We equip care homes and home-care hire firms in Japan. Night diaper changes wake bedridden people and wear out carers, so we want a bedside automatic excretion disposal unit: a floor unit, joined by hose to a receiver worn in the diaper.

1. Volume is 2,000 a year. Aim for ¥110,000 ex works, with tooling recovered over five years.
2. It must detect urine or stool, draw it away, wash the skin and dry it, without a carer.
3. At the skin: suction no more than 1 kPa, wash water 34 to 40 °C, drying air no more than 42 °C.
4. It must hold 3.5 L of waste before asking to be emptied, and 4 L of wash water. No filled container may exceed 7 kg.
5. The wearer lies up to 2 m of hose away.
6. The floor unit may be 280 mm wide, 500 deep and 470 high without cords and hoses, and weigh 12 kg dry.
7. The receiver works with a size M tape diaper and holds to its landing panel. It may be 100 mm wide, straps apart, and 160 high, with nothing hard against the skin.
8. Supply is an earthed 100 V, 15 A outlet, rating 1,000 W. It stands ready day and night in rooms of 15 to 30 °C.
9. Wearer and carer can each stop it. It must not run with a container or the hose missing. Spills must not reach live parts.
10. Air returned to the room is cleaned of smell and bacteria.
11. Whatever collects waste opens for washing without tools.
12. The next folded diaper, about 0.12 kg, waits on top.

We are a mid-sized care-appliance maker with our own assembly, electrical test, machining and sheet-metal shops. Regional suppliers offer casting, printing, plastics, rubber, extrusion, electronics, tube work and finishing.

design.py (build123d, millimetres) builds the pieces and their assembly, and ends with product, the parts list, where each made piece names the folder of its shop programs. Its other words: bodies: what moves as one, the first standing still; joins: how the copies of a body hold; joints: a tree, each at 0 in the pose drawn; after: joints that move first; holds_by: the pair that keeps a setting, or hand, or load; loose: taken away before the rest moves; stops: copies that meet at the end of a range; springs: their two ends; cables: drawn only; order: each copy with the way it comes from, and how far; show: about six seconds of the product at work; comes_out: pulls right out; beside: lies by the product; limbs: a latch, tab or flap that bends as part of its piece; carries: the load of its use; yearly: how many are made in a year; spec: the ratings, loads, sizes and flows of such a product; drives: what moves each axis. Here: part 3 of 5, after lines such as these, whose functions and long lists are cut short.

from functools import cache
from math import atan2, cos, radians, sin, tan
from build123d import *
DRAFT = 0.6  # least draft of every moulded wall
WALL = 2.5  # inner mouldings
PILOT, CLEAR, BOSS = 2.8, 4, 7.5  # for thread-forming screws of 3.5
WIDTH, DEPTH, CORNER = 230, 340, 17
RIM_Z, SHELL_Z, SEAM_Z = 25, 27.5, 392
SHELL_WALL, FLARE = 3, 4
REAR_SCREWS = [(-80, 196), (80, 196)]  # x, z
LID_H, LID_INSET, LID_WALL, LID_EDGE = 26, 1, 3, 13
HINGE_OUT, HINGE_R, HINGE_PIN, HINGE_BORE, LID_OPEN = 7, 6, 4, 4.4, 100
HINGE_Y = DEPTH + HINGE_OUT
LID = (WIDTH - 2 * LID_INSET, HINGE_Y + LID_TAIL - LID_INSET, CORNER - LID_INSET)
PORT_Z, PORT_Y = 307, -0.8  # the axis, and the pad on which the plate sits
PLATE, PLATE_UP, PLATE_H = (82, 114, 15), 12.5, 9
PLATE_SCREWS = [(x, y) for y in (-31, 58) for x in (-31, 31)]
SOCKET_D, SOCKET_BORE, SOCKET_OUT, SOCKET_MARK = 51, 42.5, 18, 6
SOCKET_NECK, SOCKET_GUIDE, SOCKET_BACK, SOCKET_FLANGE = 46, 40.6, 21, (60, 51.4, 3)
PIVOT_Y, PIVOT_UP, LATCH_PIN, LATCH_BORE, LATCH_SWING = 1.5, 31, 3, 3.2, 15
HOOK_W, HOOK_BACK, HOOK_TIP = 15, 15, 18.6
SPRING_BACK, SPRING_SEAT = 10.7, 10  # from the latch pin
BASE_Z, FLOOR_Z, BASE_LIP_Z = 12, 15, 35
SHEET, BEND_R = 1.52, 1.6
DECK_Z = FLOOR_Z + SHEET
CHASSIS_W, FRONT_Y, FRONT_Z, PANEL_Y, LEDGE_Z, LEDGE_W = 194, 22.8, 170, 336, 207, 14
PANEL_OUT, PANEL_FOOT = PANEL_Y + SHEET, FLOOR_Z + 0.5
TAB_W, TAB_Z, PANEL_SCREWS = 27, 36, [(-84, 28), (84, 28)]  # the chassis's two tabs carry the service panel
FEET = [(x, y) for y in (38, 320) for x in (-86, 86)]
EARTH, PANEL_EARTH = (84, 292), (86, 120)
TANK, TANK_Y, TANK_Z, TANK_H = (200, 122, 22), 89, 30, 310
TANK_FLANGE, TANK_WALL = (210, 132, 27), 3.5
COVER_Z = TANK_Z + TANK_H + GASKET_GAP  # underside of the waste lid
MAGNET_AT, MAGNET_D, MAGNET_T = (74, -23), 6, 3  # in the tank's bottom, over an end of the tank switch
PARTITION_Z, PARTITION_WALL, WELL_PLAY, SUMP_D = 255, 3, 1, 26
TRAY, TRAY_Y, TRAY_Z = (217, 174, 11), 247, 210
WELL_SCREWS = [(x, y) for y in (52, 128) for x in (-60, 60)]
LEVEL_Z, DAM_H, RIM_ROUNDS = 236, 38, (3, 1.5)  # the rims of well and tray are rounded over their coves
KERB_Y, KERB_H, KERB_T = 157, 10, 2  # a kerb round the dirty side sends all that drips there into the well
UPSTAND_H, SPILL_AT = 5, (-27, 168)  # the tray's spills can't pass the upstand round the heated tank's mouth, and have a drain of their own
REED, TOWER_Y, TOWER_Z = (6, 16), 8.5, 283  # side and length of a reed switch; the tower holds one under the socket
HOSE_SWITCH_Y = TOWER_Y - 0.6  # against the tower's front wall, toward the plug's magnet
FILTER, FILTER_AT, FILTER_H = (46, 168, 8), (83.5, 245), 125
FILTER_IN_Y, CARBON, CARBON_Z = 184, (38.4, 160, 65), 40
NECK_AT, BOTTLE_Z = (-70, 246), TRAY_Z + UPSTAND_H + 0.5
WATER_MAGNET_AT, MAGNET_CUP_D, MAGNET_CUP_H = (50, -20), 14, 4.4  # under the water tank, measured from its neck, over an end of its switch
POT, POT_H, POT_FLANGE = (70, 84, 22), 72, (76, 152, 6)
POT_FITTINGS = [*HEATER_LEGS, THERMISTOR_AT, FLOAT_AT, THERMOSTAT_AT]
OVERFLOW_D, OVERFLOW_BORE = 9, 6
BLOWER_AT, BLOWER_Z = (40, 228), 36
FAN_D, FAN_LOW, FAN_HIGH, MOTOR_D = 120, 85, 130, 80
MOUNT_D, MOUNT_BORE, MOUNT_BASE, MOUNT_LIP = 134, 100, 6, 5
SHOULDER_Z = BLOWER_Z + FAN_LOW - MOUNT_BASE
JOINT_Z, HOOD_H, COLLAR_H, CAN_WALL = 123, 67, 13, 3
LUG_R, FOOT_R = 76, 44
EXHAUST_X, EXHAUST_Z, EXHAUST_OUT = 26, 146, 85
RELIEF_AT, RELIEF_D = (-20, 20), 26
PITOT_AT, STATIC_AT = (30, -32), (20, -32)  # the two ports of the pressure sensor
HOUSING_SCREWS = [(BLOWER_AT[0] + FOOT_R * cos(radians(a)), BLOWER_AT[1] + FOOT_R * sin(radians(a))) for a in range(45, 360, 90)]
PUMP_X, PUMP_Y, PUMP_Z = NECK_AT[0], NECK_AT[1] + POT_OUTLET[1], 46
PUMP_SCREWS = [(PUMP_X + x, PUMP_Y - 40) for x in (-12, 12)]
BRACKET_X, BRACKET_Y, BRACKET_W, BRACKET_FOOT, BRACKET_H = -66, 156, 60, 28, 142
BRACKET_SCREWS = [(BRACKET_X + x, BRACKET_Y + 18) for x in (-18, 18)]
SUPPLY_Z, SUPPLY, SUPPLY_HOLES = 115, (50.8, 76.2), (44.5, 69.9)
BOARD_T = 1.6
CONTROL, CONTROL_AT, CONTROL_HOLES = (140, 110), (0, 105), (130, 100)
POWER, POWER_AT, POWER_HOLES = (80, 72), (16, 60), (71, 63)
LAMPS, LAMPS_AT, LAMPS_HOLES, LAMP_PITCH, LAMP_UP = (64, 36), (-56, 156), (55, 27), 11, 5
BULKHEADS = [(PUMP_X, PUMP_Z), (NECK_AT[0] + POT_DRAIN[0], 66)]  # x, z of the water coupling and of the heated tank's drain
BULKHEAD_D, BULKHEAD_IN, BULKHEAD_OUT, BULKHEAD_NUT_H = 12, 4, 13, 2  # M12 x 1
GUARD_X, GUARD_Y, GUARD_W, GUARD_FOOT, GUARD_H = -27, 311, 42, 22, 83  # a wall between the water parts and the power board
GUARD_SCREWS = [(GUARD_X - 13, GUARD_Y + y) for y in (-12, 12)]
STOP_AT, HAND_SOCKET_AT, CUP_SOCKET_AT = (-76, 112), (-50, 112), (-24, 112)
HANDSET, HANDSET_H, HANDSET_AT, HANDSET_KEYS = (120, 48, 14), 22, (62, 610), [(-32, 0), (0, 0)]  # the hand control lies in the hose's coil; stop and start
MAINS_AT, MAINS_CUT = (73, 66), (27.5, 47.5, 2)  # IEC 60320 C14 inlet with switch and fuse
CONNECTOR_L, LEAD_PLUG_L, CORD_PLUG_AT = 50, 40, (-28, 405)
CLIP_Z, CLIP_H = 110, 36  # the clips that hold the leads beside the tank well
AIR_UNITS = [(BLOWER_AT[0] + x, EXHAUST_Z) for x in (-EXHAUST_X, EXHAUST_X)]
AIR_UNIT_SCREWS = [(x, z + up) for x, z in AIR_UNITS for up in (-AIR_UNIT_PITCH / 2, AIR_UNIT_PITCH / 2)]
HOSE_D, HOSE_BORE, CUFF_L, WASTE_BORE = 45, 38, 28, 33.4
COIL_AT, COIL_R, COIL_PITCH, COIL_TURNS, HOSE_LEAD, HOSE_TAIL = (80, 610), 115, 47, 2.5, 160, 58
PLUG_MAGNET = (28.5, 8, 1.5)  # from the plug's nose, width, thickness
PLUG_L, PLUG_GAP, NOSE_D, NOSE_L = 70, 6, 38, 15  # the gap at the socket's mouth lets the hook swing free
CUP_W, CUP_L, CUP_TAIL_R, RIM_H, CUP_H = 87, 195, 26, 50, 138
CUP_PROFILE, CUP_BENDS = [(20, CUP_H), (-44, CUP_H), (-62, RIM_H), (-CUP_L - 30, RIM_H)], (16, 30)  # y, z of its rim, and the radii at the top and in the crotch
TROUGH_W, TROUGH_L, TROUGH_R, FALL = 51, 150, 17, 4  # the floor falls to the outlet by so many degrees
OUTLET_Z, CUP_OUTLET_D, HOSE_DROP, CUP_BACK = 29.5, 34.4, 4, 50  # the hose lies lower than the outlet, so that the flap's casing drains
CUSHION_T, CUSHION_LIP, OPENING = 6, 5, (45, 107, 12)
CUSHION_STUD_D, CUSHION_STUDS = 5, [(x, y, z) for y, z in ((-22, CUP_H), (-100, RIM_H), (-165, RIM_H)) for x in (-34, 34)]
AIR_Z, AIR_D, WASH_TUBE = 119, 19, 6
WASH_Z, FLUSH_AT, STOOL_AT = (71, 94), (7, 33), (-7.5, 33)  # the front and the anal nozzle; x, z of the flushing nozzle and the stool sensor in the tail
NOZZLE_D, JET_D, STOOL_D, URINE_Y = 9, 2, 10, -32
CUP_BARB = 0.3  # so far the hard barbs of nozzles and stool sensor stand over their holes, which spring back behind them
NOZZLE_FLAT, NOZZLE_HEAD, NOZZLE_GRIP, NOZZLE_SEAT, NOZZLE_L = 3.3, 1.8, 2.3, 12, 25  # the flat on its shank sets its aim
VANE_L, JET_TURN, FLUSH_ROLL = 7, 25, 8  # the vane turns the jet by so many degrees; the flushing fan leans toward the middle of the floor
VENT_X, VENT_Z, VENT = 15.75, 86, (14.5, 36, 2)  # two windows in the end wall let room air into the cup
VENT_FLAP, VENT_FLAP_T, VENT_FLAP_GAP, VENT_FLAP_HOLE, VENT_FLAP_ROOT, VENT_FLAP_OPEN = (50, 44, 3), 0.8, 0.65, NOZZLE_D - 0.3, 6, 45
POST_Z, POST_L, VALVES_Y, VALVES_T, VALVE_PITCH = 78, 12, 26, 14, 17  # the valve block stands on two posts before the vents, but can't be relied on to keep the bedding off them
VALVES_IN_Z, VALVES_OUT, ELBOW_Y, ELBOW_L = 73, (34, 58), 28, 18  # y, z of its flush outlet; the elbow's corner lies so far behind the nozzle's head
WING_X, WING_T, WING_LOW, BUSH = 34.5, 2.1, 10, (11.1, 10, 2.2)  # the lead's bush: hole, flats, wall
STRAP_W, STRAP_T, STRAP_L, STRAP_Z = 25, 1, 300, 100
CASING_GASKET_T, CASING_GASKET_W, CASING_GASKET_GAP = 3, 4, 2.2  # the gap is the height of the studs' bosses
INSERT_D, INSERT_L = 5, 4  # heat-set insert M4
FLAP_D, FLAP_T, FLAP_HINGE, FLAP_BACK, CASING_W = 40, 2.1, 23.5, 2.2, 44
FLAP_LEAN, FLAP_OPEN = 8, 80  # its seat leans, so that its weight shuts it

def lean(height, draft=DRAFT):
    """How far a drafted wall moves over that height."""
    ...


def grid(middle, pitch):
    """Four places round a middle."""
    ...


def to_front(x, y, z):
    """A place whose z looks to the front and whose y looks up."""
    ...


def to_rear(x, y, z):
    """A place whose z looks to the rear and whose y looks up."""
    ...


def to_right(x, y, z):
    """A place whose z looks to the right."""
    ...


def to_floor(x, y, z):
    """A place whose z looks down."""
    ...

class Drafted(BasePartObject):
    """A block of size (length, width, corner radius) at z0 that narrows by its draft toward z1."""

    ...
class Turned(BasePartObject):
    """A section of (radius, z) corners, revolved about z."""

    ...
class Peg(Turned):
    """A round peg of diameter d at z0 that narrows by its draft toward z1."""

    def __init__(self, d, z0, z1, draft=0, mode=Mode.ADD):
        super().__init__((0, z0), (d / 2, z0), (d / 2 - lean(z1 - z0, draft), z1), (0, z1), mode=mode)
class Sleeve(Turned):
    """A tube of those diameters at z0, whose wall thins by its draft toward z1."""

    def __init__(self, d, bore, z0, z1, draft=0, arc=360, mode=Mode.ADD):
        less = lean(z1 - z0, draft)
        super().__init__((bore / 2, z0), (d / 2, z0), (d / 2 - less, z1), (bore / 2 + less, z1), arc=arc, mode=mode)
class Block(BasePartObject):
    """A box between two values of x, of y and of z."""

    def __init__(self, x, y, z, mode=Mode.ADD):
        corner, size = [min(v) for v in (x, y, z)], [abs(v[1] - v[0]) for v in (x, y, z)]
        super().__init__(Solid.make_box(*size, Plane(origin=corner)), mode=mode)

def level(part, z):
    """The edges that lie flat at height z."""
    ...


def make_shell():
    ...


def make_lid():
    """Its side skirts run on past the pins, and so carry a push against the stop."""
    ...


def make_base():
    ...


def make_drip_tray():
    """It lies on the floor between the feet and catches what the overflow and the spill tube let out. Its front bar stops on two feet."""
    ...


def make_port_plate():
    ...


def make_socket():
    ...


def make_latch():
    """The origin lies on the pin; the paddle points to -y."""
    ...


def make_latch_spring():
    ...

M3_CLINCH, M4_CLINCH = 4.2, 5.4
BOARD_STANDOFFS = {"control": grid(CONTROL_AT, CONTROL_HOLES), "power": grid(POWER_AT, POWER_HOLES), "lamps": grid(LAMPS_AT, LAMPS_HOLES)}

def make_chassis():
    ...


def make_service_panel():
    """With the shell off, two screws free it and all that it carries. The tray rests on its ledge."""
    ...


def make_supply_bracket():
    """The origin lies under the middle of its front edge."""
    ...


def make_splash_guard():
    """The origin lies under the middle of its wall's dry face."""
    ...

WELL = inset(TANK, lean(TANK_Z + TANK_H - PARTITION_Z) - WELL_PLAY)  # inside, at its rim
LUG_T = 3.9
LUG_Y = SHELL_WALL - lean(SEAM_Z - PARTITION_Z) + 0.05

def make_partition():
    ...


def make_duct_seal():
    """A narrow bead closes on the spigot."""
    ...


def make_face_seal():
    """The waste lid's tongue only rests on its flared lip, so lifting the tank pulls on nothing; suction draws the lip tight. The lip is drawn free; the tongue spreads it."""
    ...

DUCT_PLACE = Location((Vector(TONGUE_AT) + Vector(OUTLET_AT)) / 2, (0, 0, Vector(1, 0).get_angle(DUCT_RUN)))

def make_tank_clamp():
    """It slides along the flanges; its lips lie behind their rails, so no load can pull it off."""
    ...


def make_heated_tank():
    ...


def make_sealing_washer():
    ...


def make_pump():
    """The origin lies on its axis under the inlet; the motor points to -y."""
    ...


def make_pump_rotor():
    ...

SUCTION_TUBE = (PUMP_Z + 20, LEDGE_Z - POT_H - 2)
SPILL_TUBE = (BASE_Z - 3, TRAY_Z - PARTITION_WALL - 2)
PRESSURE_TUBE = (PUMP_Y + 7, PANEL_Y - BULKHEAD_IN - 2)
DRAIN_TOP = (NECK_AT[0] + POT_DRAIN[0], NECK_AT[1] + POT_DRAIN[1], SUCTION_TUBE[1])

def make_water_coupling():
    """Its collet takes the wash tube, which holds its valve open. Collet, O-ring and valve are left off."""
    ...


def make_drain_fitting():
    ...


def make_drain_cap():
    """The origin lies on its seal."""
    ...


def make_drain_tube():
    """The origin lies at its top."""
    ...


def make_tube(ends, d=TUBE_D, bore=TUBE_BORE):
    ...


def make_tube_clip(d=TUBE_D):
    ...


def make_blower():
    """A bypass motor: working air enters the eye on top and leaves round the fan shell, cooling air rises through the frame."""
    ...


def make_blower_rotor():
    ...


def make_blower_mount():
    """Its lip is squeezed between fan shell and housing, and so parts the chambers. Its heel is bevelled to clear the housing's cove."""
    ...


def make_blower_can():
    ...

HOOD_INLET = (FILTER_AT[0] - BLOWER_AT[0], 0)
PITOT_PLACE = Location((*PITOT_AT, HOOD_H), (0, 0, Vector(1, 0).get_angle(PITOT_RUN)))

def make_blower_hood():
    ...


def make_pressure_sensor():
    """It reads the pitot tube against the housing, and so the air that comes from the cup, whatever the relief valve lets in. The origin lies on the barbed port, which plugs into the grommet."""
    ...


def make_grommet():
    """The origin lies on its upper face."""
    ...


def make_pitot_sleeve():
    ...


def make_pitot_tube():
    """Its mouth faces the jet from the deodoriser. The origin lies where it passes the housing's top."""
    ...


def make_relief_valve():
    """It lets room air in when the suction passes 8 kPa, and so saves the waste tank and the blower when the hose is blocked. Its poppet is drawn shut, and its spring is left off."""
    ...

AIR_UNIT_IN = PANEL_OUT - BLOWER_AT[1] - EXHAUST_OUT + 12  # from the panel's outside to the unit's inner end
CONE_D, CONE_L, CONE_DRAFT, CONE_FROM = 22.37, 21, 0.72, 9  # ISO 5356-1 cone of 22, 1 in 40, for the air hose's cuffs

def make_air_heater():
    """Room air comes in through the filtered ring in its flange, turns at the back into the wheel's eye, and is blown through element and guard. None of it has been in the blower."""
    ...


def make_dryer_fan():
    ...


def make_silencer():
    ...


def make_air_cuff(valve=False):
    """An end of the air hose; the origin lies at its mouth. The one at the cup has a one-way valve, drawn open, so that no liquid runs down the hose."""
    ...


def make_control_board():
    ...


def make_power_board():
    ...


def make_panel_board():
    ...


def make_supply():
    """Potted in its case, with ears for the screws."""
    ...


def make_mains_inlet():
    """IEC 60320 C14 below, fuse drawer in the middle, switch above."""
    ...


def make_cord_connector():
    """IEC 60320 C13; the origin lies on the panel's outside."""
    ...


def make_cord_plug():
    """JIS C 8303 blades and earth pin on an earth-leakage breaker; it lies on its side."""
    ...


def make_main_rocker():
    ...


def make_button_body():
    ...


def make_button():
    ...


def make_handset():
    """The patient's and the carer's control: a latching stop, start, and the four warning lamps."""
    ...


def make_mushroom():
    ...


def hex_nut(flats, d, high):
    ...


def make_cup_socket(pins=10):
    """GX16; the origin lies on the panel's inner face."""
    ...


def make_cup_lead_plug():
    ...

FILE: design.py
def make_level_sensor():
    with BuildPart() as sensor:
        Drafted((30, 20, 3), 0, 7, 0)
    return sensor.part


def make_reed_switch():
    """The origin lies at its sensing end."""
    with BuildPart() as switch:
        Drafted((REED[0], REED[0], 1), 0, REED[1], 0)
    return switch.part


TAG_T, TAG_BARREL, TAG_REACH, HEATER_TAG_REACH, TOOTH_T = 0.75, 3.3, 7, 11, 0.5


def ring_tag(d, hole, reach):
    with BuildPart() as tag:
        with BuildSketch():
            Circle(d / 2)
            with Locations((reach / 2 - 0.1, 0)):
                Rectangle(reach - 0.2, 0.85 * TAG_BARREL)
            Circle(hole / 2, mode=Mode.SUBTRACT)
        extrude(amount=TAG_T)
        with Locations(to_right(reach - 0.8, 0, TAG_BARREL / 2)):
            Sleeve(TAG_BARREL, TAG_BARREL - 2 * TAG_T, 0, 4.8)
    return tag.part


def tag_sleeve(reach):
    with BuildPart() as sleeve:
        with Locations(to_right(reach, 0, TAG_BARREL / 2)):
            Sleeve(4.3, TAG_BARREL + 0.06, 0, 10)
        fillet(sleeve.edges().filter_by(GeomType.CIRCLE).group_by(Axis.X)[-1].sort_by(SortBy.RADIUS)[-1], 0.2)
    return sleeve.part


def make_cable_clip():
    with BuildPart() as clip:
        Block((-10, 10), (-CLIP_H / 2 - 2, CLIP_H / 2 + 2), (0, 1.5))
        Block((-4, 4), (-CLIP_H / 2 - 1.2, CLIP_H / 2 + 1.2), (0, 10.7))
        Block((-4, 4), (-CLIP_H / 2, CLIP_H / 2), (1.5, 9.5), mode=Mode.SUBTRACT)
    return clip.part


# ---- Hose unit and cup


def make_hose_plug():
    """The origin lies at its nose. The latch's hook drops into the groove."""
    guide, groove = SOCKET_GUIDE / 2 - 0.3, HOOK_TIP - 0.3
    catch = PLUG_L - PLUG_GAP - (PLATE_H + SOCKET_OUT - PORT_Y) - (PIVOT_Y + HOOK_BACK)
    barbs = [(HOSE_BORE / 2 + out, PLUG_L + z) for start in (5, 19) for out, z in ((0.3, start), (0.9, start), (0.3, start + 4))]
    with BuildPart() as plug:
        Turned((WASTE_BORE / 2 + lean(16), 0), (NOSE_D / 2 - 0.8, 0), (NOSE_D / 2, 2), (NOSE_D / 2, NOSE_L), (guide, NOSE_L + 2), (guide, catch), (groove, catch), (groove, catch + 7),
               (guide, catch + 7.5), (guide, 43), (SOCKET_BORE / 2 - 0.5, 44), (SOCKET_BORE / 2 - 0.5, PLUG_L - 4), (HOSE_D / 2 + 1, PLUG_L - 3), (HOSE_D / 2 + 1, PLUG_L - 0.6),
               (HOSE_BORE / 2 + 0.3, PLUG_L), *barbs, (HOSE_BORE / 2 - 0.2, PLUG_L + CUFF_L), (WASTE_BORE / 2 + lean(PLUG_L + CUFF_L - 16), PLUG_L + CUFF_L), (WASTE_BORE / 2, 16))
        add(make_hose_magnet(), mode=Mode.SUBTRACT)
    return plug.part


def make_hose_magnet():
    """It is stretched into a groove round the plug, and lies over the hose switch only when the latch has caught."""
    guide, (start, wide, thick) = SOCKET_GUIDE / 2 - 0.3, PLUG_MAGNET
    with BuildPart() as ring:
        Sleeve(2 * guide, 2 * (guide - thick), start, start + wide)
    return ring.part

HOSE_Z = OUTLET_Z - HOSE_DROP
HOSE_TOP = HOSE_D / 2 + COIL_PITCH * int(COIL_TURNS)


def coil_point(turn, radius=COIL_R, up=0):
    """A point beside the hose, so many turns from the cup, from the coil's middle. Each half turn lies in a plane."""
    across = cos(radians(360 * turn))
    climb = COIL_PITCH * (int(turn) + ((1 + across) / 2 if turn % 1 > 0.5 else 0))
    return Vector(radius * across, radius * sin(radians(360 * turn)), HOSE_D / 2 + (HOSE_Z - HOSE_D / 2) * (1 + across) / 2 + climb + up)


def make_hose():
    """2 m of smooth-bore hose; its outer helix is left off."""
    ends = [coil_point(k / 2) for k in range(round(2 * COIL_TURNS) + 1)]
    with BuildSketch() as section:
        Circle(HOSE_D / 2)
        Circle(HOSE_BORE / 2, mode=Mode.SUBTRACT)
    with BuildPart() as hose:
        for k, (start, end) in enumerate(zip(ends, ends[1:])):
            way = Vector(0, (-1) ** k, 0)
            revolve(Plane(start, (0, 0, 1), way) * section.sketch, Axis((start + end) / 2, (start - end).cross(way)), 180)
        for end, length in ((ends[0], HOSE_LEAD), (ends[-1], HOSE_TAIL)):
            extrude(Plane(end, (0, 0, 1), (0, -1, 0)) * section.sketch, length)
    return hose.part


def make_hose_clip():
    with BuildPart() as clip:
        Sleeve(HOSE_D + 1, HOSE_D - 0.4, -3.5, 3.5)
        Block((HOSE_D / 2, HOSE_D / 2 + 3.5), (-4, 4), (-3.5, 3.5))
    return clip.part


# The cup's origin lies on the bed, under the outside of its end wall; the wearer lies toward -y.

END_T = 1.8  # the end wall at its top
SILL_Z = OUTLET_Z - CUP_OUTLET_D / 2 + 0.3
STUD_SEAT = WING_T + lean(OUTLET_Z + 5)  # a flat seat for each stud's head
FLAP_SHUT = Location((0, FLAP_HINGE, -FLAP_BACK), (FLAP_LEAN, 0, 0))
AT_OUTLET = to_front(0, 0, OUTLET_Z)


def end_wall(z):
    """The y of the end wall's inner face."""
    return -END_T - lean(CUP_H - z)


def tail_wall(z):
    """The y of the tail wall's inner face."""
    return -TROUGH_L - lean(z - SILL_Z)


def cup_floor(y):
    return SILL_Z + lean(end_wall(SILL_Z) - y, FALL)


URINE_Z = cup_floor(URINE_Y + 7)  # the level floor of the catch pocket
NOZZLES = [*[to_front(0, end_wall(z) - VENT_FLAP_GAP, z) * Rot(0, 0, roll) for z, roll in zip(WASH_Z, (180, 0))],  # the lower fan rises to the genitals, the upper falls to the anus
           to_rear(FLUSH_AT[0], tail_wall(FLUSH_AT[1] - 5), FLUSH_AT[1]) * Rot(0, 0, FLUSH_ROLL)]
ON_VENTS = to_front(0, end_wall(VENT_Z), VENT_Z) * Rot(-DRAFT, 0, 0)
ELBOW_AT = Vector(FLUSH_AT[0], NOZZLES[2].position.Y - ELBOW_Y, FLUSH_AT[1])
ELBOW_WAY = Vector(WING_X - FLUSH_AT[0], 0, WING_LOW - FLUSH_AT[1]).normalized()


def under_rim(by=0):
    """All that lies under the cup's rim, or under a face so far above it."""
    (_, top), (knee, _), (crotch, low), _ = CUP_PROFILE
    shift = by * tan(atan2(top - low, knee - crotch) / 2)
    corners = [(y - shift * (0 < k < 3), z + by) for k, (y, z) in enumerate(CUP_PROFILE)]
    with BuildPart() as under:
        with BuildSketch(Plane.YZ) as side:
            Polygon(*corners, (corners[-1][0], -20), (corners[0][0], -20), align=None)
            for corner, radius in zip(corners[1:3], (CUP_BENDS[0] + by, CUP_BENDS[1] - by)):
                fillet(side.vertices().sort_by_distance((*corner, 0))[0], radius)
        extrude(amount=CUP_W, both=True)
    return under.part


def cup_outline():
    """The cup as seen from above, with its draft."""
    with BuildPart() as outline:
        Drafted((CUP_W, 2 * CUP_L, CUP_TAIL_R), CUP_H + CUSHION_T, 0)
        split(bisect_by=Plane.XZ)
    return outline.part


def trough(by=0):
    """The room in the cup, or drawn out by its wall the outside of it. It runs up past the rim."""
    half, high = TROUGH_W / 2 + by, CUP_H + 30
    with BuildPart() as room:
        with BuildSketch(Plane.XZ.offset(-10)) as section:
            low = SILL_Z - lean(10 - end_wall(SILL_Z), FALL) - by
            Polygon((-half, low), (half, low), (half + lean(high - low), high), (-half - lean(high - low), high), align=None)
            fillet(section.vertices().group_by(Axis.Y)[0], TROUGH_R + by)
        extrude(amount=CUP_L, dir=(0, -cos(radians(FALL)), sin(radians(FALL))))
        with BuildSketch(Plane.YZ):
            Polygon((min(0, end_wall(0) + 2 * by), 0), (min(0, -END_T + lean(15) + 2 * by), CUP_H + 15), (tail_wall(CUP_H + 15) - by, CUP_H + 15), (tail_wall(0) - by, 0), align=None)
        extrude(amount=CUP_W, both=True, mode=Mode.INTERSECT)
    return room.part


def cup_wings():
    """The end wall spreads into two wings, which carry the casing's studs and the straps."""
    with BuildPart() as wings:
        with BuildSketch(Plane.YZ):
            Polygon((0, 0), (0, CUP_H), (-WING_T - lean(CUP_H), CUP_H), (-WING_T, 0), align=None)
        extrude(amount=CUP_W, both=True)
        with Locations((-WING_X, 0, OUTLET_Z), (WING_X, 0, OUTLET_Z)):
            Block((-5, 5), (0, -STUD_SEAT), (-5, 5))
    return wings.part


def nozzle_shank():
    """The hole for a nozzle, with its flat."""
    with BuildPart() as shank:
        Peg(NOZZLE_D, 0.5, -NOZZLE_GRIP - 0.5)
        Block((NOZZLE_FLAT, NOZZLE_D), (-NOZZLE_D, NOZZLE_D), (1, -NOZZLE_L), mode=Mode.SUBTRACT)
    return shank.part


def make_cup():
    """A basin that drains to its outlet, with a flange for the cushion. It stands on its end wall and on two runners.
    Its vents pass the blower's 18 L/s at 0.6 kPa while they are clear. Covered, they could let up to 8 kPa act on the wearer, so they still need their duct."""
    with BuildPart() as cup:
        add(under_rim())
        add(under_rim(-WALL), mode=Mode.SUBTRACT)
        add(trough(WALL))
        add(cup_wings())
        with Locations((-CUP_W / 2, 0), (CUP_W / 2, 0)):
            Drafted((8, 80, 0), RIM_H, 0, at=(0, -128))
        add(under_rim(), mode=Mode.INTERSECT)
        add(cup_outline(), mode=Mode.INTERSECT)
        with Locations((0, URINE_Y)):
            Peg(18, URINE_Z, URINE_Z - WALL, 3)
        add(trough(), mode=Mode.SUBTRACT)
        with Locations((0, URINE_Y)):  # a catch pocket, where the first urine wets both electrodes
            Peg(14.4, URINE_Z + 2, URINE_Z, 5, mode=Mode.SUBTRACT)
            Peg(STOOL_D, URINE_Z, URINE_Z - WALL, mode=Mode.SUBTRACT)
        with BuildPart():  # the flap's seat
            with Locations(AT_OUTLET):
                Sleeve(FLAP_D - 1.4, CUP_OUTLET_D, 0, -10, DRAFT)
            split(bisect_by=Plane(AT_OUTLET * FLAP_SHUT).offset(FLAP_T))
        with Locations(to_rear(0, 0, AIR_Z)):
            Sleeve(CONE_D + 2 * lean(3, CONE_DRAFT), 17, 0, CONE_L + 3, CONE_DRAFT)
        with BuildSketch(Plane.XZ):
            with Locations((0, AIR_Z)):
                Circle(8.5)
            with Locations((-VENT_X, VENT_Z), (VENT_X, VENT_Z)):
                RectangleRounded(*VENT)
        extrude(amount=4, mode=Mode.SUBTRACT)
        with Locations(*NOZZLES):  # flat seats for the barbs, which so draw the heads home
            Peg(NOZZLE_SEAT, -NOZZLE_GRIP, -NOZZLE_GRIP - 1, mode=Mode.SUBTRACT)
            add(nozzle_shank(), mode=Mode.SUBTRACT)
        with Locations(*[to_rear(x, 0, POST_Z) for x in (-WING_X, WING_X)]):
            Peg(BOSS, 0, POST_L, DRAFT)
            Peg(PILOT, POST_L, 0, DRAFT, mode=Mode.SUBTRACT)
        with Locations(AT_OUTLET):
            Peg(CUP_OUTLET_D, 0, 6, mode=Mode.SUBTRACT)
            with Locations((-WING_X, 0), (WING_X, 0)):  # bosses for the studs' inserts
                Sleeve(2 * INSERT_D, INSERT_D, 0, -CASING_GASKET_GAP)
        with BuildSketch(Plane.XZ):
            with Locations((-WING_X, OUTLET_Z), (WING_X, OUTLET_Z)):
                Circle(INSERT_D / 2)
            with Locations((WING_X, WING_LOW)):
                Circle(WASH_TUBE / 2 + 0.05)
            with Locations((-WING_X - 1, STRAP_Z), (WING_X + 1, STRAP_Z)):
                SlotOverall(STRAP_W + 4, 3, rotation=90)
        extrude(amount=5, mode=Mode.SUBTRACT)
        with BuildSketch(Plane.XZ):
            with Locations((1.5 - WING_X, WING_LOW)):
                Circle(BUSH[0] / 2)
                Rectangle(BUSH[1], BUSH[0] + 1, mode=Mode.INTERSECT)
        extrude(amount=WING_T + 0.5, mode=Mode.SUBTRACT)
        with BuildSketch(Plane.XZ.offset(TROUGH_L - 1)):
            with Locations(STOOL_AT):
                Circle(STOOL_D / 2)
        extrude(amount=WALL + 3, mode=Mode.SUBTRACT)
        with Locations(*CUSHION_STUDS):
            Peg(CUSHION_STUD_D, 0, -WALL, mode=Mode.SUBTRACT)
    return cup.part


def make_cushion():
    """It covers the top of the cup's rim, and roofs its end; the rim's outer edge and the cup's sides are still bare. Its lip seals in the cup; six studs button it to the flange, and pull out for washing."""
    middle = tail_wall(RIM_H) + 4 + OPENING[1] / 2
    with BuildPart() as lip:
        add(trough(0.15))
        add(under_rim(), mode=Mode.INTERSECT)
        add(under_rim(-CUSHION_LIP), mode=Mode.SUBTRACT)
        Drafted((OPENING[0], TROUGH_L - 10, OPENING[2]), 0, CUP_H, 0, (0, tail_wall(RIM_H) + 4 + (TROUGH_L - 10) / 2), mode=Mode.SUBTRACT)
    with BuildPart() as cushion:
        add(under_rim(CUSHION_T))
        add(cup_outline(), mode=Mode.INTERSECT)
        add(under_rim(), mode=Mode.SUBTRACT)
        Drafted(OPENING, 0, CUP_H + 10, 0, (0, middle), mode=Mode.SUBTRACT)
        skin = under_rim(CUSHION_T - 0.1)
        tops = [face for face in cushion.faces() if face.normal_at().Z > 0.1 and not skin.is_inside(face.position_at(0.5, 0.5))]
        fillet([edge for edge in cushion.edges() if sum(edge in face.edges() for face in tops) == 1 and edge.center().Y < -0.1], 3)
        add(lip.part)
        with Locations(*CUSHION_STUDS):
            stud = CUSHION_STUD_D / 2
            Turned((0, 0), (stud, 0), (stud, -WALL), (stud + 0.7, -WALL), (stud - 1, -WALL - 3), (0, -WALL - 3))
    return cushion.part


def make_strap():
    """It is looped round the edge of a wing and sewn shut, and fastens to the diaper's landing panel; drawn folded in three. The origin lies at the middle of its slot."""
    bar, deep = CUP_W / 2 - lean(CUP_H + CUSHION_T - STRAP_Z - STRAP_W / 2) - WING_X - 0.9, WING_T + lean(STRAP_Z + STRAP_W / 2)
    fold, pitch = STRAP_L / 3, STRAP_T + 0.5
    with BuildPart() as strap:
        Block((1.4 - STRAP_T, bar + STRAP_T), (STRAP_T + 0.1, -deep - STRAP_T - 0.1), (-STRAP_W / 2, STRAP_W / 2))
        Block((1.4, bar), (0.1, -deep - 0.1), (-STRAP_W / 2, STRAP_W / 2), mode=Mode.SUBTRACT)
        for k in range(3):
            Block((bar + k * pitch, bar + k * pitch + STRAP_T), (-10 * (k > 0), -fold), (-STRAP_W / 2, STRAP_W / 2))
        for k, y in enumerate((-fold, -10 - STRAP_T)):
            Block((bar + k * pitch, bar + (k + 1) * pitch + STRAP_T), (y, y + STRAP_T), (-STRAP_W / 2, STRAP_W / 2))
    return strap.part


CASING_ROOF, CASING_FLOOR = FLAP_HINGE + 4.5, -FLAP_D / 2 - 1.5


def casing_corners(by):
    """x, y and radius of the corners of the flap's chamber at its mouth, drawn out by that much."""
    half, floor, roof = CASING_W / 2 + by, CASING_FLOOR - by, CASING_ROOF + by
    return [(-half, floor, half - 1), (half, floor, half - 1), (half, roof, 2 + by), (-half, roof, 2 + by)]


def casing_outline(by):
    with BuildSketch() as outline:
        Polygon(*[corner[:2] for corner in casing_corners(by)], align=None)
        for x, y, radius in casing_corners(by):
            fillet(outline.vertices().sort_by_distance((x, y, 0))[0], radius)
    return outline.sketch


def make_flap_casing():
    """Two thumb nuts hold it to the cup; with them off, the flap lifts out. The origin lies on the outlet's axis, and z points into the cup."""
    back, seat = WALL - CUP_BACK, -CASING_GASKET_GAP
    with BuildPart() as casing:
        extrude(casing_outline(WALL), CUP_BACK, (0, 0, -1), taper=DRAFT)
        extrude(casing_outline(WALL + CASING_GASKET_W + 0.5).moved(Location((0, 0, seat))), WALL, (0, 0, -1), taper=DRAFT)
        for side in (-1, 1):
            Drafted((12, 10, 0), seat, seat - WALL, at=(side * (WING_X - 6), 0))
            with Locations((side * WING_X, 0)):
                Peg(10.2, seat, seat - WALL, DRAFT)
                Peg(4.6, seat, seat - WALL, mode=Mode.SUBTRACT)
        extrude(casing_outline(0), -back, (0, 0, -1), taper=DRAFT, mode=Mode.SUBTRACT)
        reach, swing = FLAP_HINGE + FLAP_D / 2, radians(FLAP_LEAN + FLAP_OPEN)
        stop = FLAP_HINGE - (reach - 3) * cos(swing)
        Drafted((2, CASING_ROOF - stop, 0), back, -FLAP_BACK - (reach - 3) * sin(swing), at=(0, (CASING_ROOF + stop) / 2))  # the flap's stop
        with Locations((0, -HOSE_DROP)):
            Peg(HOSE_BORE + 0.8, -CUP_BACK, -CUP_BACK - CUFF_L, DRAFT)
            Peg(WASTE_BORE + 2 * lean(CUFF_L + WALL), -CUP_BACK - CUFF_L, back, DRAFT, mode=Mode.SUBTRACT)
        Drafted((CASING_W + 2.4, 3.6, 0), 0, -FLAP_BACK - 1.7, 1, (0, FLAP_HINGE), mode=Mode.SUBTRACT)  # seats of the flap's pins
    return casing.part


def make_casing_gasket():
    """It is stretched over the casing's mouth."""
    with BuildPart() as gasket:
        extrude(casing_outline(WALL + CASING_GASKET_W - 0.2) - casing_outline(WALL - 0.2), CASING_GASKET_T)
    return gasket.part


def make_flap():
    """The origin lies on its hinge."""
    with BuildPart() as flap:
        with BuildSketch():
            with Locations((0, -FLAP_HINGE)):
                Circle(FLAP_D / 2)
            Rectangle(20, 10, align=(Align.CENTER, Align.MAX))
        extrude(amount=FLAP_T)
        with Locations(to_right(0, 0, 0)):
            Cylinder(1.5, CASING_W + 1.8)
        Block((-11, 11), (-3, 1), (1.5, FLAP_BACK), mode=Mode.SUBTRACT)
    return flap.part


def make_nozzle():
    """A jet of 5 m/s, 1 L/min at 0.2 bar, strikes the vane and leaves it toward -y as a flat fan of 40 degrees.
    The origin lies under its head. A barb holds it in the cup; its plain stem fits a push-in port for tube of 6."""
    shank, barb, head, edge = NOZZLE_D / 2 + 0.04, -NOZZLE_GRIP - 0.05, NOZZLE_HEAD, JET_D / 2 + 0.2
    top, tip, crest = head + VANE_L, edge - lean(VANE_L, JET_TURN), NOZZLE_D / 2 + CUP_BARB
    with BuildPart() as vane:
        with BuildSketch(Plane.YZ):
            Polygon((edge, 1), (edge + 2.8, 1), (edge + 2.8, head), (tip + 1.8, top), (tip, top), (edge, head), align=None)
        extrude(amount=5.5, both=True, taper=DRAFT)
        with BuildPart(mode=Mode.INTERSECT) as dome:
            Peg(10, 0, top + 0.2, 3)
            fillet(level(dome.part, top + 0.2), 2.5)
    with BuildPart() as nozzle:
        Turned((JET_D / 2, head), (5, head), (5.5, head - 0.5), (5.5, 0), (shank, 0), (shank, barb), (crest, barb), (crest, barb - 0.4), (crest - 0.5, barb - 1.6), (WASH_TUBE / 2, barb - 3),
               (WASH_TUBE / 2, 0.6 - NOZZLE_L), (WASH_TUBE / 2 - 0.5, -NOZZLE_L), (1.65, -NOZZLE_L), (1.4, 0), (JET_D / 2, 0.6))
        Block((NOZZLE_FLAT + 0.04, NOZZLE_D), (-NOZZLE_D, NOZZLE_D), (0, -NOZZLE_L), mode=Mode.SUBTRACT)
        add(vane.part)
    return nozzle.part


def make_vent_flap():
    """The heads of two nozzles hold its middle. Its wings give way to 0.2 kPa of suction, and otherwise keep splashes and smell in the cup."""
    with BuildPart() as flap:
        with BuildSketch():
            RectangleRounded(*VENT_FLAP)
            with Locations(*[(0, z - VENT_Z) for z in WASH_Z]):
                Circle(VENT_FLAP_HOLE / 2, mode=Mode.SUBTRACT)
        extrude(amount=VENT_FLAP_T)
    return flap.part


def make_valve_block():
    """It sits on the stems of the two body nozzles, so no water stands between valve and jet. Its origin is the cup's.
    The valves are drawn open, and the ports' collets and O-rings are left off."""
    low, high, back, gallery = WASH_Z[0] - 5.5, WASH_Z[1] + 4.5, VALVES_Y + VALVES_T, VALVES_OUT[0]
    half = 1.5 * VALVE_PITCH
    with BuildPart() as valves:
        Block((-8, 8), (POST_L, VALVES_Y), (low, high + 1))
        Block((-half, half), (VALVES_Y, back), (low, high))
        for side in (-1, 1):  # legs
            Block((side * half, side * (half + 3)), (POST_L, back), (POST_Z - 5, POST_Z + 5))
            Block((side * half, side * (WING_X + 5)), (POST_L, POST_L + 3), (POST_Z - 5, POST_Z + 5))
            with Locations(to_rear(side * WING_X, POST_L, POST_Z)):
                Peg(CLEAR, 0, 3, mode=Mode.SUBTRACT)
        with Locations(*[to_rear(k * VALVE_PITCH, back, high - 8.5) for k in (-1, 0, 1)]):
            Peg(VALVE_PITCH - 1, 0, 22)  # coils
        with Locations(to_rear(-VALVE_PITCH, back, VALVES_IN_Z)):
            Peg(9, 0, 10, 8)  # the lead's boot
        Block((-WING_X - 4, WING_X), (gallery - 5, gallery + 5), (low, low + 6.5))
        with Locations((1.5 - WING_X, gallery)):
            Peg(9, low, VALVES_OUT[1], 8)  # the sensors' lead comes in here, and its cores go on with the valves'
        with Locations((WING_X, gallery, VALVES_OUT[1])):  # flush outlet
            Peg(12, 0, low + 6.5 - VALVES_OUT[1])
            Peg(WASH_TUBE, 0, 9, mode=Mode.SUBTRACT)
            Peg(2.6, 0, low + 4.5 - VALVES_OUT[1], mode=Mode.SUBTRACT)
        with Locations(to_rear(0, back, VALVES_IN_Z)):  # inlet
            Peg(12, 0, VALVES_T)
            Peg(WASH_TUBE, VALVES_T, 2, mode=Mode.SUBTRACT)
            Peg(2.8, 2, gallery - back, mode=Mode.SUBTRACT)
        with Locations(to_right(0, gallery, low + 3.2)):
            Peg(2.4, 0, WING_X, mode=Mode.SUBTRACT)
        with Locations((0, gallery)):
            Peg(3.2, low + 1.5, high - 2, mode=Mode.SUBTRACT)
        with Locations(*[to_rear(0, 0, z) for z in WASH_Z]):
            Peg(WASH_TUBE - 0.04, POST_L, NOZZLE_L - 2.5, mode=Mode.SUBTRACT)
            Peg(2.8, POST_L, gallery, mode=Mode.SUBTRACT)
    return valves.part


def make_flush_elbow():
    """The origin lies at its corner; one port looks along z and one along x. Their collets and O-rings are left off."""
    ports = [Location(), Rot(0, 90, 0)]
    with BuildPart() as elbow:
        Box(9, 9, 9)
        with Locations(*ports):
            Turned((0, 4), (4.4, 4), (6, 7), (6, ELBOW_L - 2), (5, ELBOW_L - 2), (5, ELBOW_L), (0, ELBOW_L))
        with Locations(*ports):
            Peg(WASH_TUBE - 0.04, ELBOW_L, ELBOW_Y - NOZZLE_L, mode=Mode.SUBTRACT)
        Box(3.6, 3.6, 3.6, mode=Mode.SUBTRACT)
        with Locations(*ports):
            Peg(3.4, 0, ELBOW_L, mode=Mode.SUBTRACT)
    return elbow.part


def make_stool_sensor():
    with BuildPart() as sensor:
        Turned((0, 1.5), (6.5, 1), (6.5, 0), (STOOL_D / 2 + 0.04, 0), (STOOL_D / 2 + 0.04, -WALL - 0.15), (STOOL_D / 2 + CUP_BARB, -WALL - 0.15), (STOOL_D / 2 - 0.3, -6), (STOOL_D / 2 - 0.3, -14), (0, -14))
    return sensor.part


def make_urine_sensor():
    """Two stainless electrodes in a potted plug, whose soft collar seals its hole. Water runs off its domed head, and leaves no bridge between them."""
    with BuildPart() as sensor:
        Turned((0, 1.4), (2, 1.2), (6.8, 0.3), (6.8, 0), (STOOL_D / 2 + 0.55, 0), (STOOL_D / 2 + 0.55, -WALL), (STOOL_D / 2 + 0.8, -WALL), (STOOL_D / 2 - 0.3, -5), (STOOL_D / 2 - 0.3, -8), (0, -8))
        with GridLocations(8, 0, 2, 1):
            Peg(2, 0, 1.2)
    return sensor.part


def make_insert():
    return turned_part((2, 0), (INSERT_D / 2, 0), (INSERT_D / 2, -INSERT_L), (2, -INSERT_L))


def make_thumb_nut():
    """DIN 466 M4."""
    return turned_part((2, 0), (4, 0), (4, 5.2), (8, 5.2), (8, 9.2), (2, 9.2))


def make_thumb_screw():
    """DIN 464 M4 x 8."""
    head, rim, high = 16, 3.5, 9.5
    with BuildPart() as screw:
        Turned((0, -8), (1.6, -8), (2, -7.6), (2, 0), (4, 0), (4, high - rim), (head / 2, high - rim), (head / 2, high), (0, high))
        with Locations((0, 0, high - rim / 2)), PolarLocations(head / 2, 46):
            Box(0.6, 0.6, rim, rotation=(0, 0, 45), mode=Mode.SUBTRACT)
    return screw.part


def make_lead_bush():
    """Two hinged halves; the origin lies under their head."""
    (hole, flats, _), neck, tail, head, high, cord = BUSH, 2.5, 9, 14.1, 6, (6, 6, 2.99)
    with BuildPart() as bush:
        Turned((0, 0), (hole / 2 - 0.1, 0), (hole / 2 - 0.1, -neck), (hole / 2 + 0.5, -neck), (hole / 2 - 0.9, -tail), (0, -tail))
        Box(2 * hole, flats - 0.2, 2 * tail, mode=Mode.INTERSECT)
        with BuildSketch():
            Circle(head / 2)
            Rectangle(head, flats + 2.4, mode=Mode.INTERSECT)
        extrude(amount=high)
        fillet(level(bush.part, high), 0.8)
        Drafted(cord, -tail, high, 0, mode=Mode.SUBTRACT)
        for y, z in ((0.5, -tail), (-0.5, -0.35 * tail), (0.5, 0.4 * high)):  # the ridges between these bend and grip the lead
            Drafted(cord, z, z + 0.4 * tail, 0, (0, y), mode=Mode.SUBTRACT)
        Block((-hole, hole), (-0.15, 0.15), (-tail, 0), mode=Mode.SUBTRACT)
        Block((-hole, 0), (-0.15, 0.15), (0, high), mode=Mode.SUBTRACT)
    return bush.part


# ---- Standard parts


def pan_screw(d, length, head, high, point):
    with BuildPart() as screw:
        Turned((0, -length), (point[0] / 2, -length), (d / 2, point[1] - length), (d / 2, 0), (head / 2, 0), (head / 2, high / 2), (head / 3.2, high), (0, high))
        for turn in (0, 90):  # cross recess
            with Locations(Location((0, 0, high), (0, 0, turn))):
                Box(0.85 * d, 0.22 * d, high, mode=Mode.SUBTRACT)
    return screw.part


def turned_part(*corners):
    with BuildPart() as part:
        Turned(*corners)
    return part.part


def standoff(length):
    return turned_part((1.5, 0), (M3_CLINCH / 2, 0), (M3_CLINCH / 2, length), (1.5, length))


def clinch_nut(d, shank, body, high):
    return turned_part((d / 2, -0.9), (shank / 2, -0.9), (shank / 2, 0), (body / 2, 0), (body / 2, high), (d / 2, high))


def dowel(d, length):
    return turned_part((0, 0), (0.4 * d, 0), (d / 2, 0.1 * d), (d / 2, length - 0.1 * d), (0.4 * d, length), (0, length))


def make_hinge_pin():
    """ISO 8746: the ridges beside its three grooves bite into the shell's ear."""
    d, length, over, head, high, tip = HINGE_PIN, 16, 4.25, 7, 2.4, 1.2
    with BuildPart() as pin:
        with BuildSketch():
            Circle(d / 2)
            for side in (-17, 17):
                with PolarLocations(over / 2 - 0.07 * d, 3, side - 90):
                    Circle(0.07 * d)
            with PolarLocations(d / 2, 3, -90):
                Rectangle(0.2 * d, 0.2 * d, rotation=45, mode=Mode.SUBTRACT)
        extrude(amount=tip - length)
        Turned((0, -length), (0.38 * d, -length), (0.49 * d, tip - length), (0, tip - length))
        with BuildSketch(Plane.XZ):
            with BuildLine():
                TangentArc((0, high), (head / 2, 0), tangent=(1, 0))
                Polyline((head / 2, 0), (0, 0), (0, high))
            make_face()
        revolve(axis=Axis.Z)
    return pin.part


FOOT_SEAT, LOCK_T = 3.4, 0.9


def make_foot():
    return turned_part((2.15, 0), (10, 0), (8.7, 1 - BASE_Z), (7.6, -BASE_Z), (4.5, -BASE_Z), (4.5, -FOOT_SEAT), (2.15, -FOOT_SEAT))


# ---- Places

ON_LID = Location((0, 0, SEAM_Z + LID_H))
PORT = to_front(0, PORT_Y, PORT_Z)
HINGE_PIN_X = LID[0] / 2 + 0.6
PIVOT = (0, PIVOT_Y, PORT_Z + PIVOT_UP)
SPRING_AT = (0, PIVOT_Y + SPRING_BACK, PIVOT[2] + SPRING_SEAT)
WASTE_LID = Location((0, TANK_Y, COVER_Z))
ON_DUCT = WASTE_LID * Location((0, 0, TANK_WALL)) * DUCT_PLACE
TANK_SWITCH_AT = (MAGNET_AT[0], TANK_Y + MAGNET_AT[1], TANK_Z - PARTITION_WALL - REED[0] / 2)
WATER_SWITCH_AT = (NECK_AT[0] + WATER_MAGNET_AT[0], NECK_AT[1] + WATER_MAGNET_AT[1], TRAY_Z - PARTITION_WALL - REED[0] / 2)
UNDER_BOTTLE = Location((*WATER_SWITCH_AT[:2], BOTTLE_Z + lean(WATER_MAGNET_AT[1])), (-DRAFT, 0, 0))  # on the water tank's drafted underside
DRAIN = to_rear(BULKHEADS[1][0], PANEL_Y, BULKHEADS[1][1])
FILTER_TOP = Location((*FILTER_AT, TRAY_Z + FILTER_H))
POT_FLOOR = LEDGE_Z - POT_H + WALL
IN_POT = [(NECK_AT[0] + x, NECK_AT[1] + y) for x, y in POT_FITTINGS]
HOOD = Location((*BLOWER_AT, JOINT_Z))
MAINS = to_rear(MAINS_AT[0], PANEL_OUT, MAINS_AT[1])
CUP_X, CUP_Y = COIL_AT[0] + COIL_R, COIL_AT[1] - HOSE_LEAD - CUP_BACK
IN_CUP = Location((CUP_X, CUP_Y, 0))
HAND = Location((*HANDSET_AT, 0))
DRYER = to_rear(AIR_UNITS[1][0], PANEL_OUT, EXHAUST_Z)
FLAP_AT = (CUP_X, CUP_Y + FLAP_BACK, OUTLET_Z + FLAP_HINGE)
CONTROL_Y, POWER_Y, LAMPS_Y, SUPPLY_Y = FRONT_Y + SHEET - 6, PANEL_OUT - 8, PANEL_OUT - 6 - BOARD_T, BRACKET_Y + 8
HOSE_END = (COIL_AT[0] - COIL_R, COIL_AT[1] - HOSE_TAIL, HOSE_TOP)
STUDS = [Location((*EARTH, DECK_Z)), to_front(PANEL_EARTH[0], PANEL_Y, PANEL_EARTH[1])]
ON_STUDS = [stud * Location((0, 0, TOOTH_T + k * TAG_T), (0, 0, turn)) for stud, turns in zip(STUDS, [(180, 0), (270, 225)]) for k, turn in enumerate(turns)]
UNDER_POT = POT_FLOOR - WALL - 1.6  # the face of the fittings' washers
FITTING_NUT_H = 4
ON_HEATER = to_floor(*IN_POT[1], UNDER_POT - FITTING_NUT_H) * Rot(0, 0, -90)  # the earth tag is locked between two nuts, with nothing soft in its grip
SUPPLY_STANDOFFS = grid((BRACKET_X, SUPPLY_Z), SUPPLY_HOLES)

if __name__ == "__main__":
    tapping_13, tapping_9 = pan_screw(3.5, 13, 6.6, 2.9, (0.7, 2.8)), pan_screw(3.5, 9.5, 6.6, 2.9, (0.7, 2.8))
    port_13, port_9 = pan_screw(2.9, 13, 5.5, 2.4, (0.6, 2.3)), pan_screw(2.9, 9.5, 5.5, 2.4, (0.6, 2.3))
    m3 = pan_screw(3, 6, 5.6, 2.4, (2.3, 0.4))
    m4, short_m4, long_m4 = [pan_screw(4, length, 8, 3.1, (3.1, 0.5)) for length in (10, 6, 16)]
    short_standoff, long_standoff, spacer = standoff(6), standoff(8), standoff(3)
    m3_nut, m4_nut, fitting_nut = clinch_nut(3, M3_CLINCH, 6.3, 1.5), clinch_nut(4, M4_CLINCH, 7.9, 2), hex_nut(13, 8, FITTING_NUT_H)
    foot, clamp, mount, duct_seal, nozzle, washer, clip = make_foot(), make_tank_clamp(), make_blower_mount(), make_duct_seal(), make_nozzle(), make_sealing_washer(), make_tube_clip()
    fitting_washer = turned_part((4.2, 0), (8, 0), (8, 1.6), (4.2, 1.6))
    lock_washer, earth_stud = turned_part((2.05, 0), (3.8, 0), (3.8, LOCK_T), (2.05, LOCK_T)), turned_part((0, 0), (2, 0), (2, 9.5), (1.55, 10), (0, 10))
    toothed_washer = turned_part((2.15, 0), (4, 0), (4, TOOTH_T), (2.15, TOOTH_T))  # its teeth are left off
    earth_tag, earth_sleeve, earth_nut = ring_tag(8, 4.3, TAG_REACH), tag_sleeve(TAG_REACH), hex_nut(7, 4, 3.2)
    insert, thumb_nut, strap, lead_plug, socket_nut = make_insert(), make_thumb_nut(), make_strap(), make_cup_lead_plug(), hex_nut(18, 16, 2)
    hinge_pin, button = make_hinge_pin(), make_button()
    cable_clip, hose_clip, wide_clip = make_cable_clip(), make_hose_clip(), make_tube_clip(OVERFLOW_D)
    thumb_screw, reed_switch, bulkhead_nut = make_thumb_screw(), make_reed_switch(), hex_nut(14, BULKHEAD_D, BULKHEAD_NUT_H)
    assembly = Compound(children=[
        Location() * make_base(),  # Base-1
        Location() * make_drip_tray(),  # Drip tray-1
        Location() * make_shell(),  # Shell-1
        Location((0, 0, SEAM_Z)) * make_lid(),  # Lid-1
        *[Location((side * HINGE_PIN_X, HINGE_Y, SEAM_Z), (0, side * 90, 0)) * hinge_pin for side in (-1, 1)],  # Hinge pin
        PORT * make_port_plate(),  # Port plate-1
        PORT * make_socket(),  # Socket-1
        Location(PIVOT) * make_latch(),  # Latch-1
        to_right(-25, *PIVOT[1:]) * dowel(LATCH_PIN, 50),  # Latch pin-1
        Location(SPRING_AT) * make_latch_spring(),  # Latch spring-1
        *[to_rear(x, LUG_Y + LUG_T - lean(PORT_Z + up - PARTITION_Z), PORT_Z + up) * port_13 for x, up in PLATE_SCREWS[:2]],  # Lower port screw
        *[to_rear(x, SHELL_WALL - lean(SEAM_Z - PORT_Z - up), PORT_Z + up) * port_9 for x, up in PLATE_SCREWS[2:]],  # Upper port screw
        *[to_rear(x, DEPTH + lean(SEAM_Z - z), z) * m3 for x, z in REAR_SCREWS],  # Shell screw
        Location() * make_chassis(),  # Chassis-1
        *[Location((x, y, BASE_Z)) * foot for x, y in FEET],  # Foot
        *[to_floor(x, y, BASE_Z - FOOT_SEAT) * m4 for x, y in FEET],  # Foot screw
        *[Location((x, y, DECK_Z)) * m4_nut for x, y in FEET],  # Chassis nut
        *[to_front(x, PANEL_Y - SHEET, z) * m4_nut for x, z in PANEL_SCREWS],  # Tab nut
        Location() * make_service_panel(),  # Service panel-1
        *[to_rear(x, PANEL_OUT, z) * lock_washer for x, z in PANEL_SCREWS],  # Service panel washer
        *[to_rear(x, PANEL_OUT + LOCK_T, z) * short_m4 for x, z in PANEL_SCREWS],  # Service panel screw
        *[to_front(x, PANEL_Y, z) * m3_nut for x, z in AIR_UNIT_SCREWS],  # Panel nut
        *[to_rear(x, PANEL_Y, z) * spacer for x, z in REAR_SCREWS],  # Shell standoff

        *[to_front(x, FRONT_Y + SHEET, z) * short_standoff for x, z in BOARD_STANDOFFS["control"]],  # Control standoff
        *[to_front(x, PANEL_OUT, z) * long_standoff for x, z in BOARD_STANDOFFS["power"]],  # Power standoff
        *[to_front(x, PANEL_OUT, z) * short_standoff for x, z in BOARD_STANDOFFS["lamps"]],  # Panel standoff
        *[stud * Location((0, 0, -SHEET)) * earth_stud for stud in STUDS],  # Earth stud
        *[stud * toothed_washer for stud in STUDS],  # Toothed washer
        *[place * earth_tag for place in ON_STUDS],  # Earth tag
        *[place * earth_sleeve for place in ON_STUDS],  # Earth tag sleeve
        *[stud * Location((0, 0, TOOTH_T + 2 * TAG_T)) * lock_washer for stud in STUDS],  # Earth washer
        *[stud * Location((0, 0, TOOTH_T + 2 * TAG_T + LOCK_T)) * earth_nut for stud in STUDS],  # Earth nut
        to_front(CONTROL_AT[0], CONTROL_Y, CONTROL_AT[1]) * make_control_board(),  # Control board-1
        *[to_front(x, CONTROL_Y - BOARD_T, z) * m3 for x, z in BOARD_STANDOFFS["control"]],  # Control board screw
        to_front(POWER_AT[0], POWER_Y, POWER_AT[1]) * make_power_board(),  # Power board-1
        *[to_front(x, POWER_Y - BOARD_T, z) * m3 for x, z in BOARD_STANDOFFS["power"]],  # Power board screw
        to_rear(LAMPS_AT[0], LAMPS_Y, LAMPS_AT[1]) * make_panel_board(),  # Panel board-1
        *[to_front(x, LAMPS_Y, z) * m3 for x, z in BOARD_STANDOFFS["lamps"]],  # Panel board screw
        MAINS * make_mains_inlet(),  # Mains inlet-1
        MAINS * Location((0, 14, 2), (0, -9, 0)) * make_main_rocker(),  # Main switch rocker-1
        MAINS * Location((0, -13.5)) * make_cord_connector(),  # Cord connector-1
        Location(CORD_PLUG_AT) * make_cord_plug(),  # Mains plug-1
        to_rear(STOP_AT[0], PANEL_OUT, STOP_AT[1]) * make_button_body(),  # Stop switch-1
        to_rear(STOP_AT[0], PANEL_OUT, STOP_AT[1]) * button,  # Stop button-1
        to_front(STOP_AT[0], PANEL_Y, STOP_AT[1]) * hex_nut(18, 16, 3),  # Switch nut-1
        to_rear(HAND_SOCKET_AT[0], PANEL_Y, HAND_SOCKET_AT[1]) * make_cup_socket(9),  # Hand control socket-1
        to_rear(HAND_SOCKET_AT[0], PANEL_Y, HAND_SOCKET_AT[1]) * lead_plug,  # Hand control plug-1
        HAND * make_handset(),  # Hand control-1
        HAND * Location((*HANDSET_KEYS[0], HANDSET_H)) * make_mushroom(),  # Hand stop button-1
        HAND * Location((*HANDSET_KEYS[1], HANDSET_H)) * button,  # Start button-1
        to_rear(CUP_SOCKET_AT[0], PANEL_Y, CUP_SOCKET_AT[1]) * make_cup_socket(),  # Sensor socket-1
        *[to_rear(x, PANEL_OUT, z) * socket_nut for x, z in (CUP_SOCKET_AT, HAND_SOCKET_AT)],  # Socket nut
        to_rear(CUP_SOCKET_AT[0], PANEL_Y, CUP_SOCKET_AT[1]) * lead_plug,  # Sensor plug-1
        Location((BRACKET_X, BRACKET_Y, DECK_Z)) * make_supply_bracket(),  # Supply bracket-1
        *[Location((x, y, DECK_Z + SHEET)) * m4_nut for x, y in BRACKET_SCREWS],  # Bracket nut
        *[to_floor(x, y, FLOOR_Z) * lock_washer for x, y in BRACKET_SCREWS],  # Bracket washer
        *[to_floor(x, y, FLOOR_Z - LOCK_T) * short_m4 for x, y in BRACKET_SCREWS],  # Bracket screw
        *[to_rear(x, BRACKET_Y, z) * long_standoff for x, z in SUPPLY_STANDOFFS],  # Supply standoff
        to_rear(BRACKET_X, SUPPLY_Y, SUPPLY_Z) * make_supply(),  # Power supply-1
        *[to_rear(x, SUPPLY_Y + BOARD_T, z) * m3 for x, z in SUPPLY_STANDOFFS],  # Supply screw
        to_rear(PUMP_X, PANEL_Y, PUMP_Z) * make_water_coupling(),  # Water coupling-1
        DRAIN * make_drain_fitting(),  # Drain fitting-1
        *[to_rear(x, PANEL_OUT, z) * bulkhead_nut for x, z in BULKHEADS],  # Bulkhead nut
        DRAIN * Location((0, 0, BULKHEAD_OUT)) * make_drain_cap(),  # Drain cap-1
        Location(DRAIN_TOP) * make_drain_tube(),  # Drain tube-1
        *[place * wide_clip for place in (DRAIN * Location((0, 0, -BULKHEAD_IN - 6), (0, 0, 180)), Location(DRAIN_TOP) * Location((0, 0, -4), (0, 0, 90)))],  # Drain tube clip
        Location((GUARD_X, GUARD_Y, DECK_Z), (0, 0, 90)) * make_splash_guard(),  # Splash guard-1
        *[to_floor(x, y, FLOOR_Z) * m4_nut for x, y in GUARD_SCREWS],  # Guard nut
        *[Location((x, y, DECK_Z + SHEET)) * lock_washer for x, y in GUARD_SCREWS],  # Guard washer
        *[Location((x, y, DECK_Z + SHEET + LOCK_T)) * short_m4 for x, y in GUARD_SCREWS],  # Guard screw
        Location((PUMP_X, PUMP_Y, PUMP_Z)) * make_pump(),  # Water pump-1
        to_front(PUMP_X, PUMP_Y, PUMP_Z) * make_pump_rotor(),  # Pump rotor-1
        *[to_floor(x, y, FLOOR_Z) * lock_washer for x, y in PUMP_SCREWS],  # Pump washer
        *[to_floor(x, y, FLOOR_Z - LOCK_T) * m4 for x, y in PUMP_SCREWS],  # Pump screw
        Location((PUMP_X, PUMP_Y, SUCTION_TUBE[0])) * make_tube(SUCTION_TUBE),  # Suction tube-1
        to_rear(PUMP_X, PRESSURE_TUBE[0], PUMP_Z) * make_tube(PRESSURE_TUBE),  # Pressure tube-1
        *[Location((PUMP_X, PUMP_Y, z), (0, 0, 90)) * clip for z in (SUCTION_TUBE[0] + 4, SUCTION_TUBE[1] - 4)],  # Suction tube clip
        *[to_rear(PUMP_X, y, PUMP_Z) * clip for y in (PRESSURE_TUBE[0] + 4, PRESSURE_TUBE[1] - 4)],  # Pressure tube clip
        Location((*BLOWER_AT, DECK_Z)) * make_blower_can(),  # Lower blower housing-1
        Location((*BLOWER_AT, SHOULDER_Z)) * mount,  # Blower mount-1
        Location((*BLOWER_AT, BLOWER_Z)) * make_blower(),  # Blower motor-1
        Location((*BLOWER_AT, BLOWER_Z)) * make_blower_rotor(),  # Blower rotor-1
        to_floor(*BLOWER_AT, BLOWER_Z + FAN_HIGH + MOUNT_BASE) * mount,  # Blower mount-2
        HOOD * make_blower_hood(),  # Upper blower housing-1
        *[HOOD * Rot(0, 0, turn) * Location((LUG_R, 0, 3)) * tapping_13 for turn in range(45, 360, 90)],  # Housing screw
        *[to_floor(x, y, FLOOR_Z) * tapping_9 for x, y in HOUSING_SCREWS],  # Blower screw
        HOOD * PITOT_PLACE * make_pitot_tube(),  # Pitot tube-1
        HOOD * PITOT_PLACE * make_pitot_sleeve(),  # Pitot sleeve-1
        HOOD * Location((*STATIC_AT, HOOD_H)) * make_pressure_sensor(),  # Suction pressure sensor-1
        HOOD * Location((*STATIC_AT, HOOD_H)) * make_grommet(),  # Sensor grommet-1
        HOOD * Location((*HOOD_INLET, HOOD_H + COLLAR_H)) * duct_seal,  # Duct seal-1
        HOOD * Location((*RELIEF_AT, HOOD_H)) * make_relief_valve(),  # Vacuum relief valve-1
        FILTER_TOP * Location((0, FILTER_IN_Y - FILTER_AT[1], WALL)) * make_face_seal(),  # Face seal-1
        to_front(AIR_UNITS[0][0], PANEL_OUT - AIR_UNIT_IN, EXHAUST_Z) * duct_seal,  # Duct seal-2
        to_rear(AIR_UNITS[0][0], PANEL_OUT, EXHAUST_Z) * make_silencer(),  # Exhaust silencer-1
        DRYER * make_air_heater(),  # Air heater-1
        DRYER * make_dryer_fan(),  # Dryer fan-1
        DRYER * Location((0, 0, CONE_FROM)) * make_air_cuff(),  # Air hose cuff-1
        *[to_rear(x, PANEL_OUT + WALL, z) * m3 for x, z in AIR_UNIT_SCREWS],  # Air unit screw
        Location() * make_partition(),  # Partition-1
        *[to_floor(x, y, FLOOR_Z) * tapping_9 for x, y in WELL_SCREWS],  # Partition screw
        Location((0, TANK_Y - WELL[1] / 2 - PARTITION_WALL + lean(PARTITION_Z - LEVEL_Z), LEVEL_Z), (90 + DRAFT, 0, 0)) * make_level_sensor(),  # Waste level sensor-1
        to_floor(0, HOSE_SWITCH_Y, TOWER_Z - KERB_T) * reed_switch,  # Hose switch-1
        to_right(*TANK_SWITCH_AT) * reed_switch,  # Tank switch-1
        to_right(*WATER_SWITCH_AT) * reed_switch,  # Water tank switch-1
        Location((*SPILL_AT, SPILL_TUBE[0])) * make_tube(SPILL_TUBE, OVERFLOW_D, OVERFLOW_BORE),  # Spill tube-1
        Location((*SPILL_AT, SPILL_TUBE[1] - 4)) * wide_clip,  # Spill tube clip-1
        *[Location((0, TANK_Y), (0, 0, turn)) * to_front(0, lean(PARTITION_Z - CLIP_Z) - WELL[0] / 2 - PARTITION_WALL, CLIP_Z) * Rot(DRAFT, 0, 0) * cable_clip for turn in (-90, 90)],  # Cable clip
        Location((*NECK_AT, LEDGE_Z)) * make_heated_tank(),  # Heated tank-1
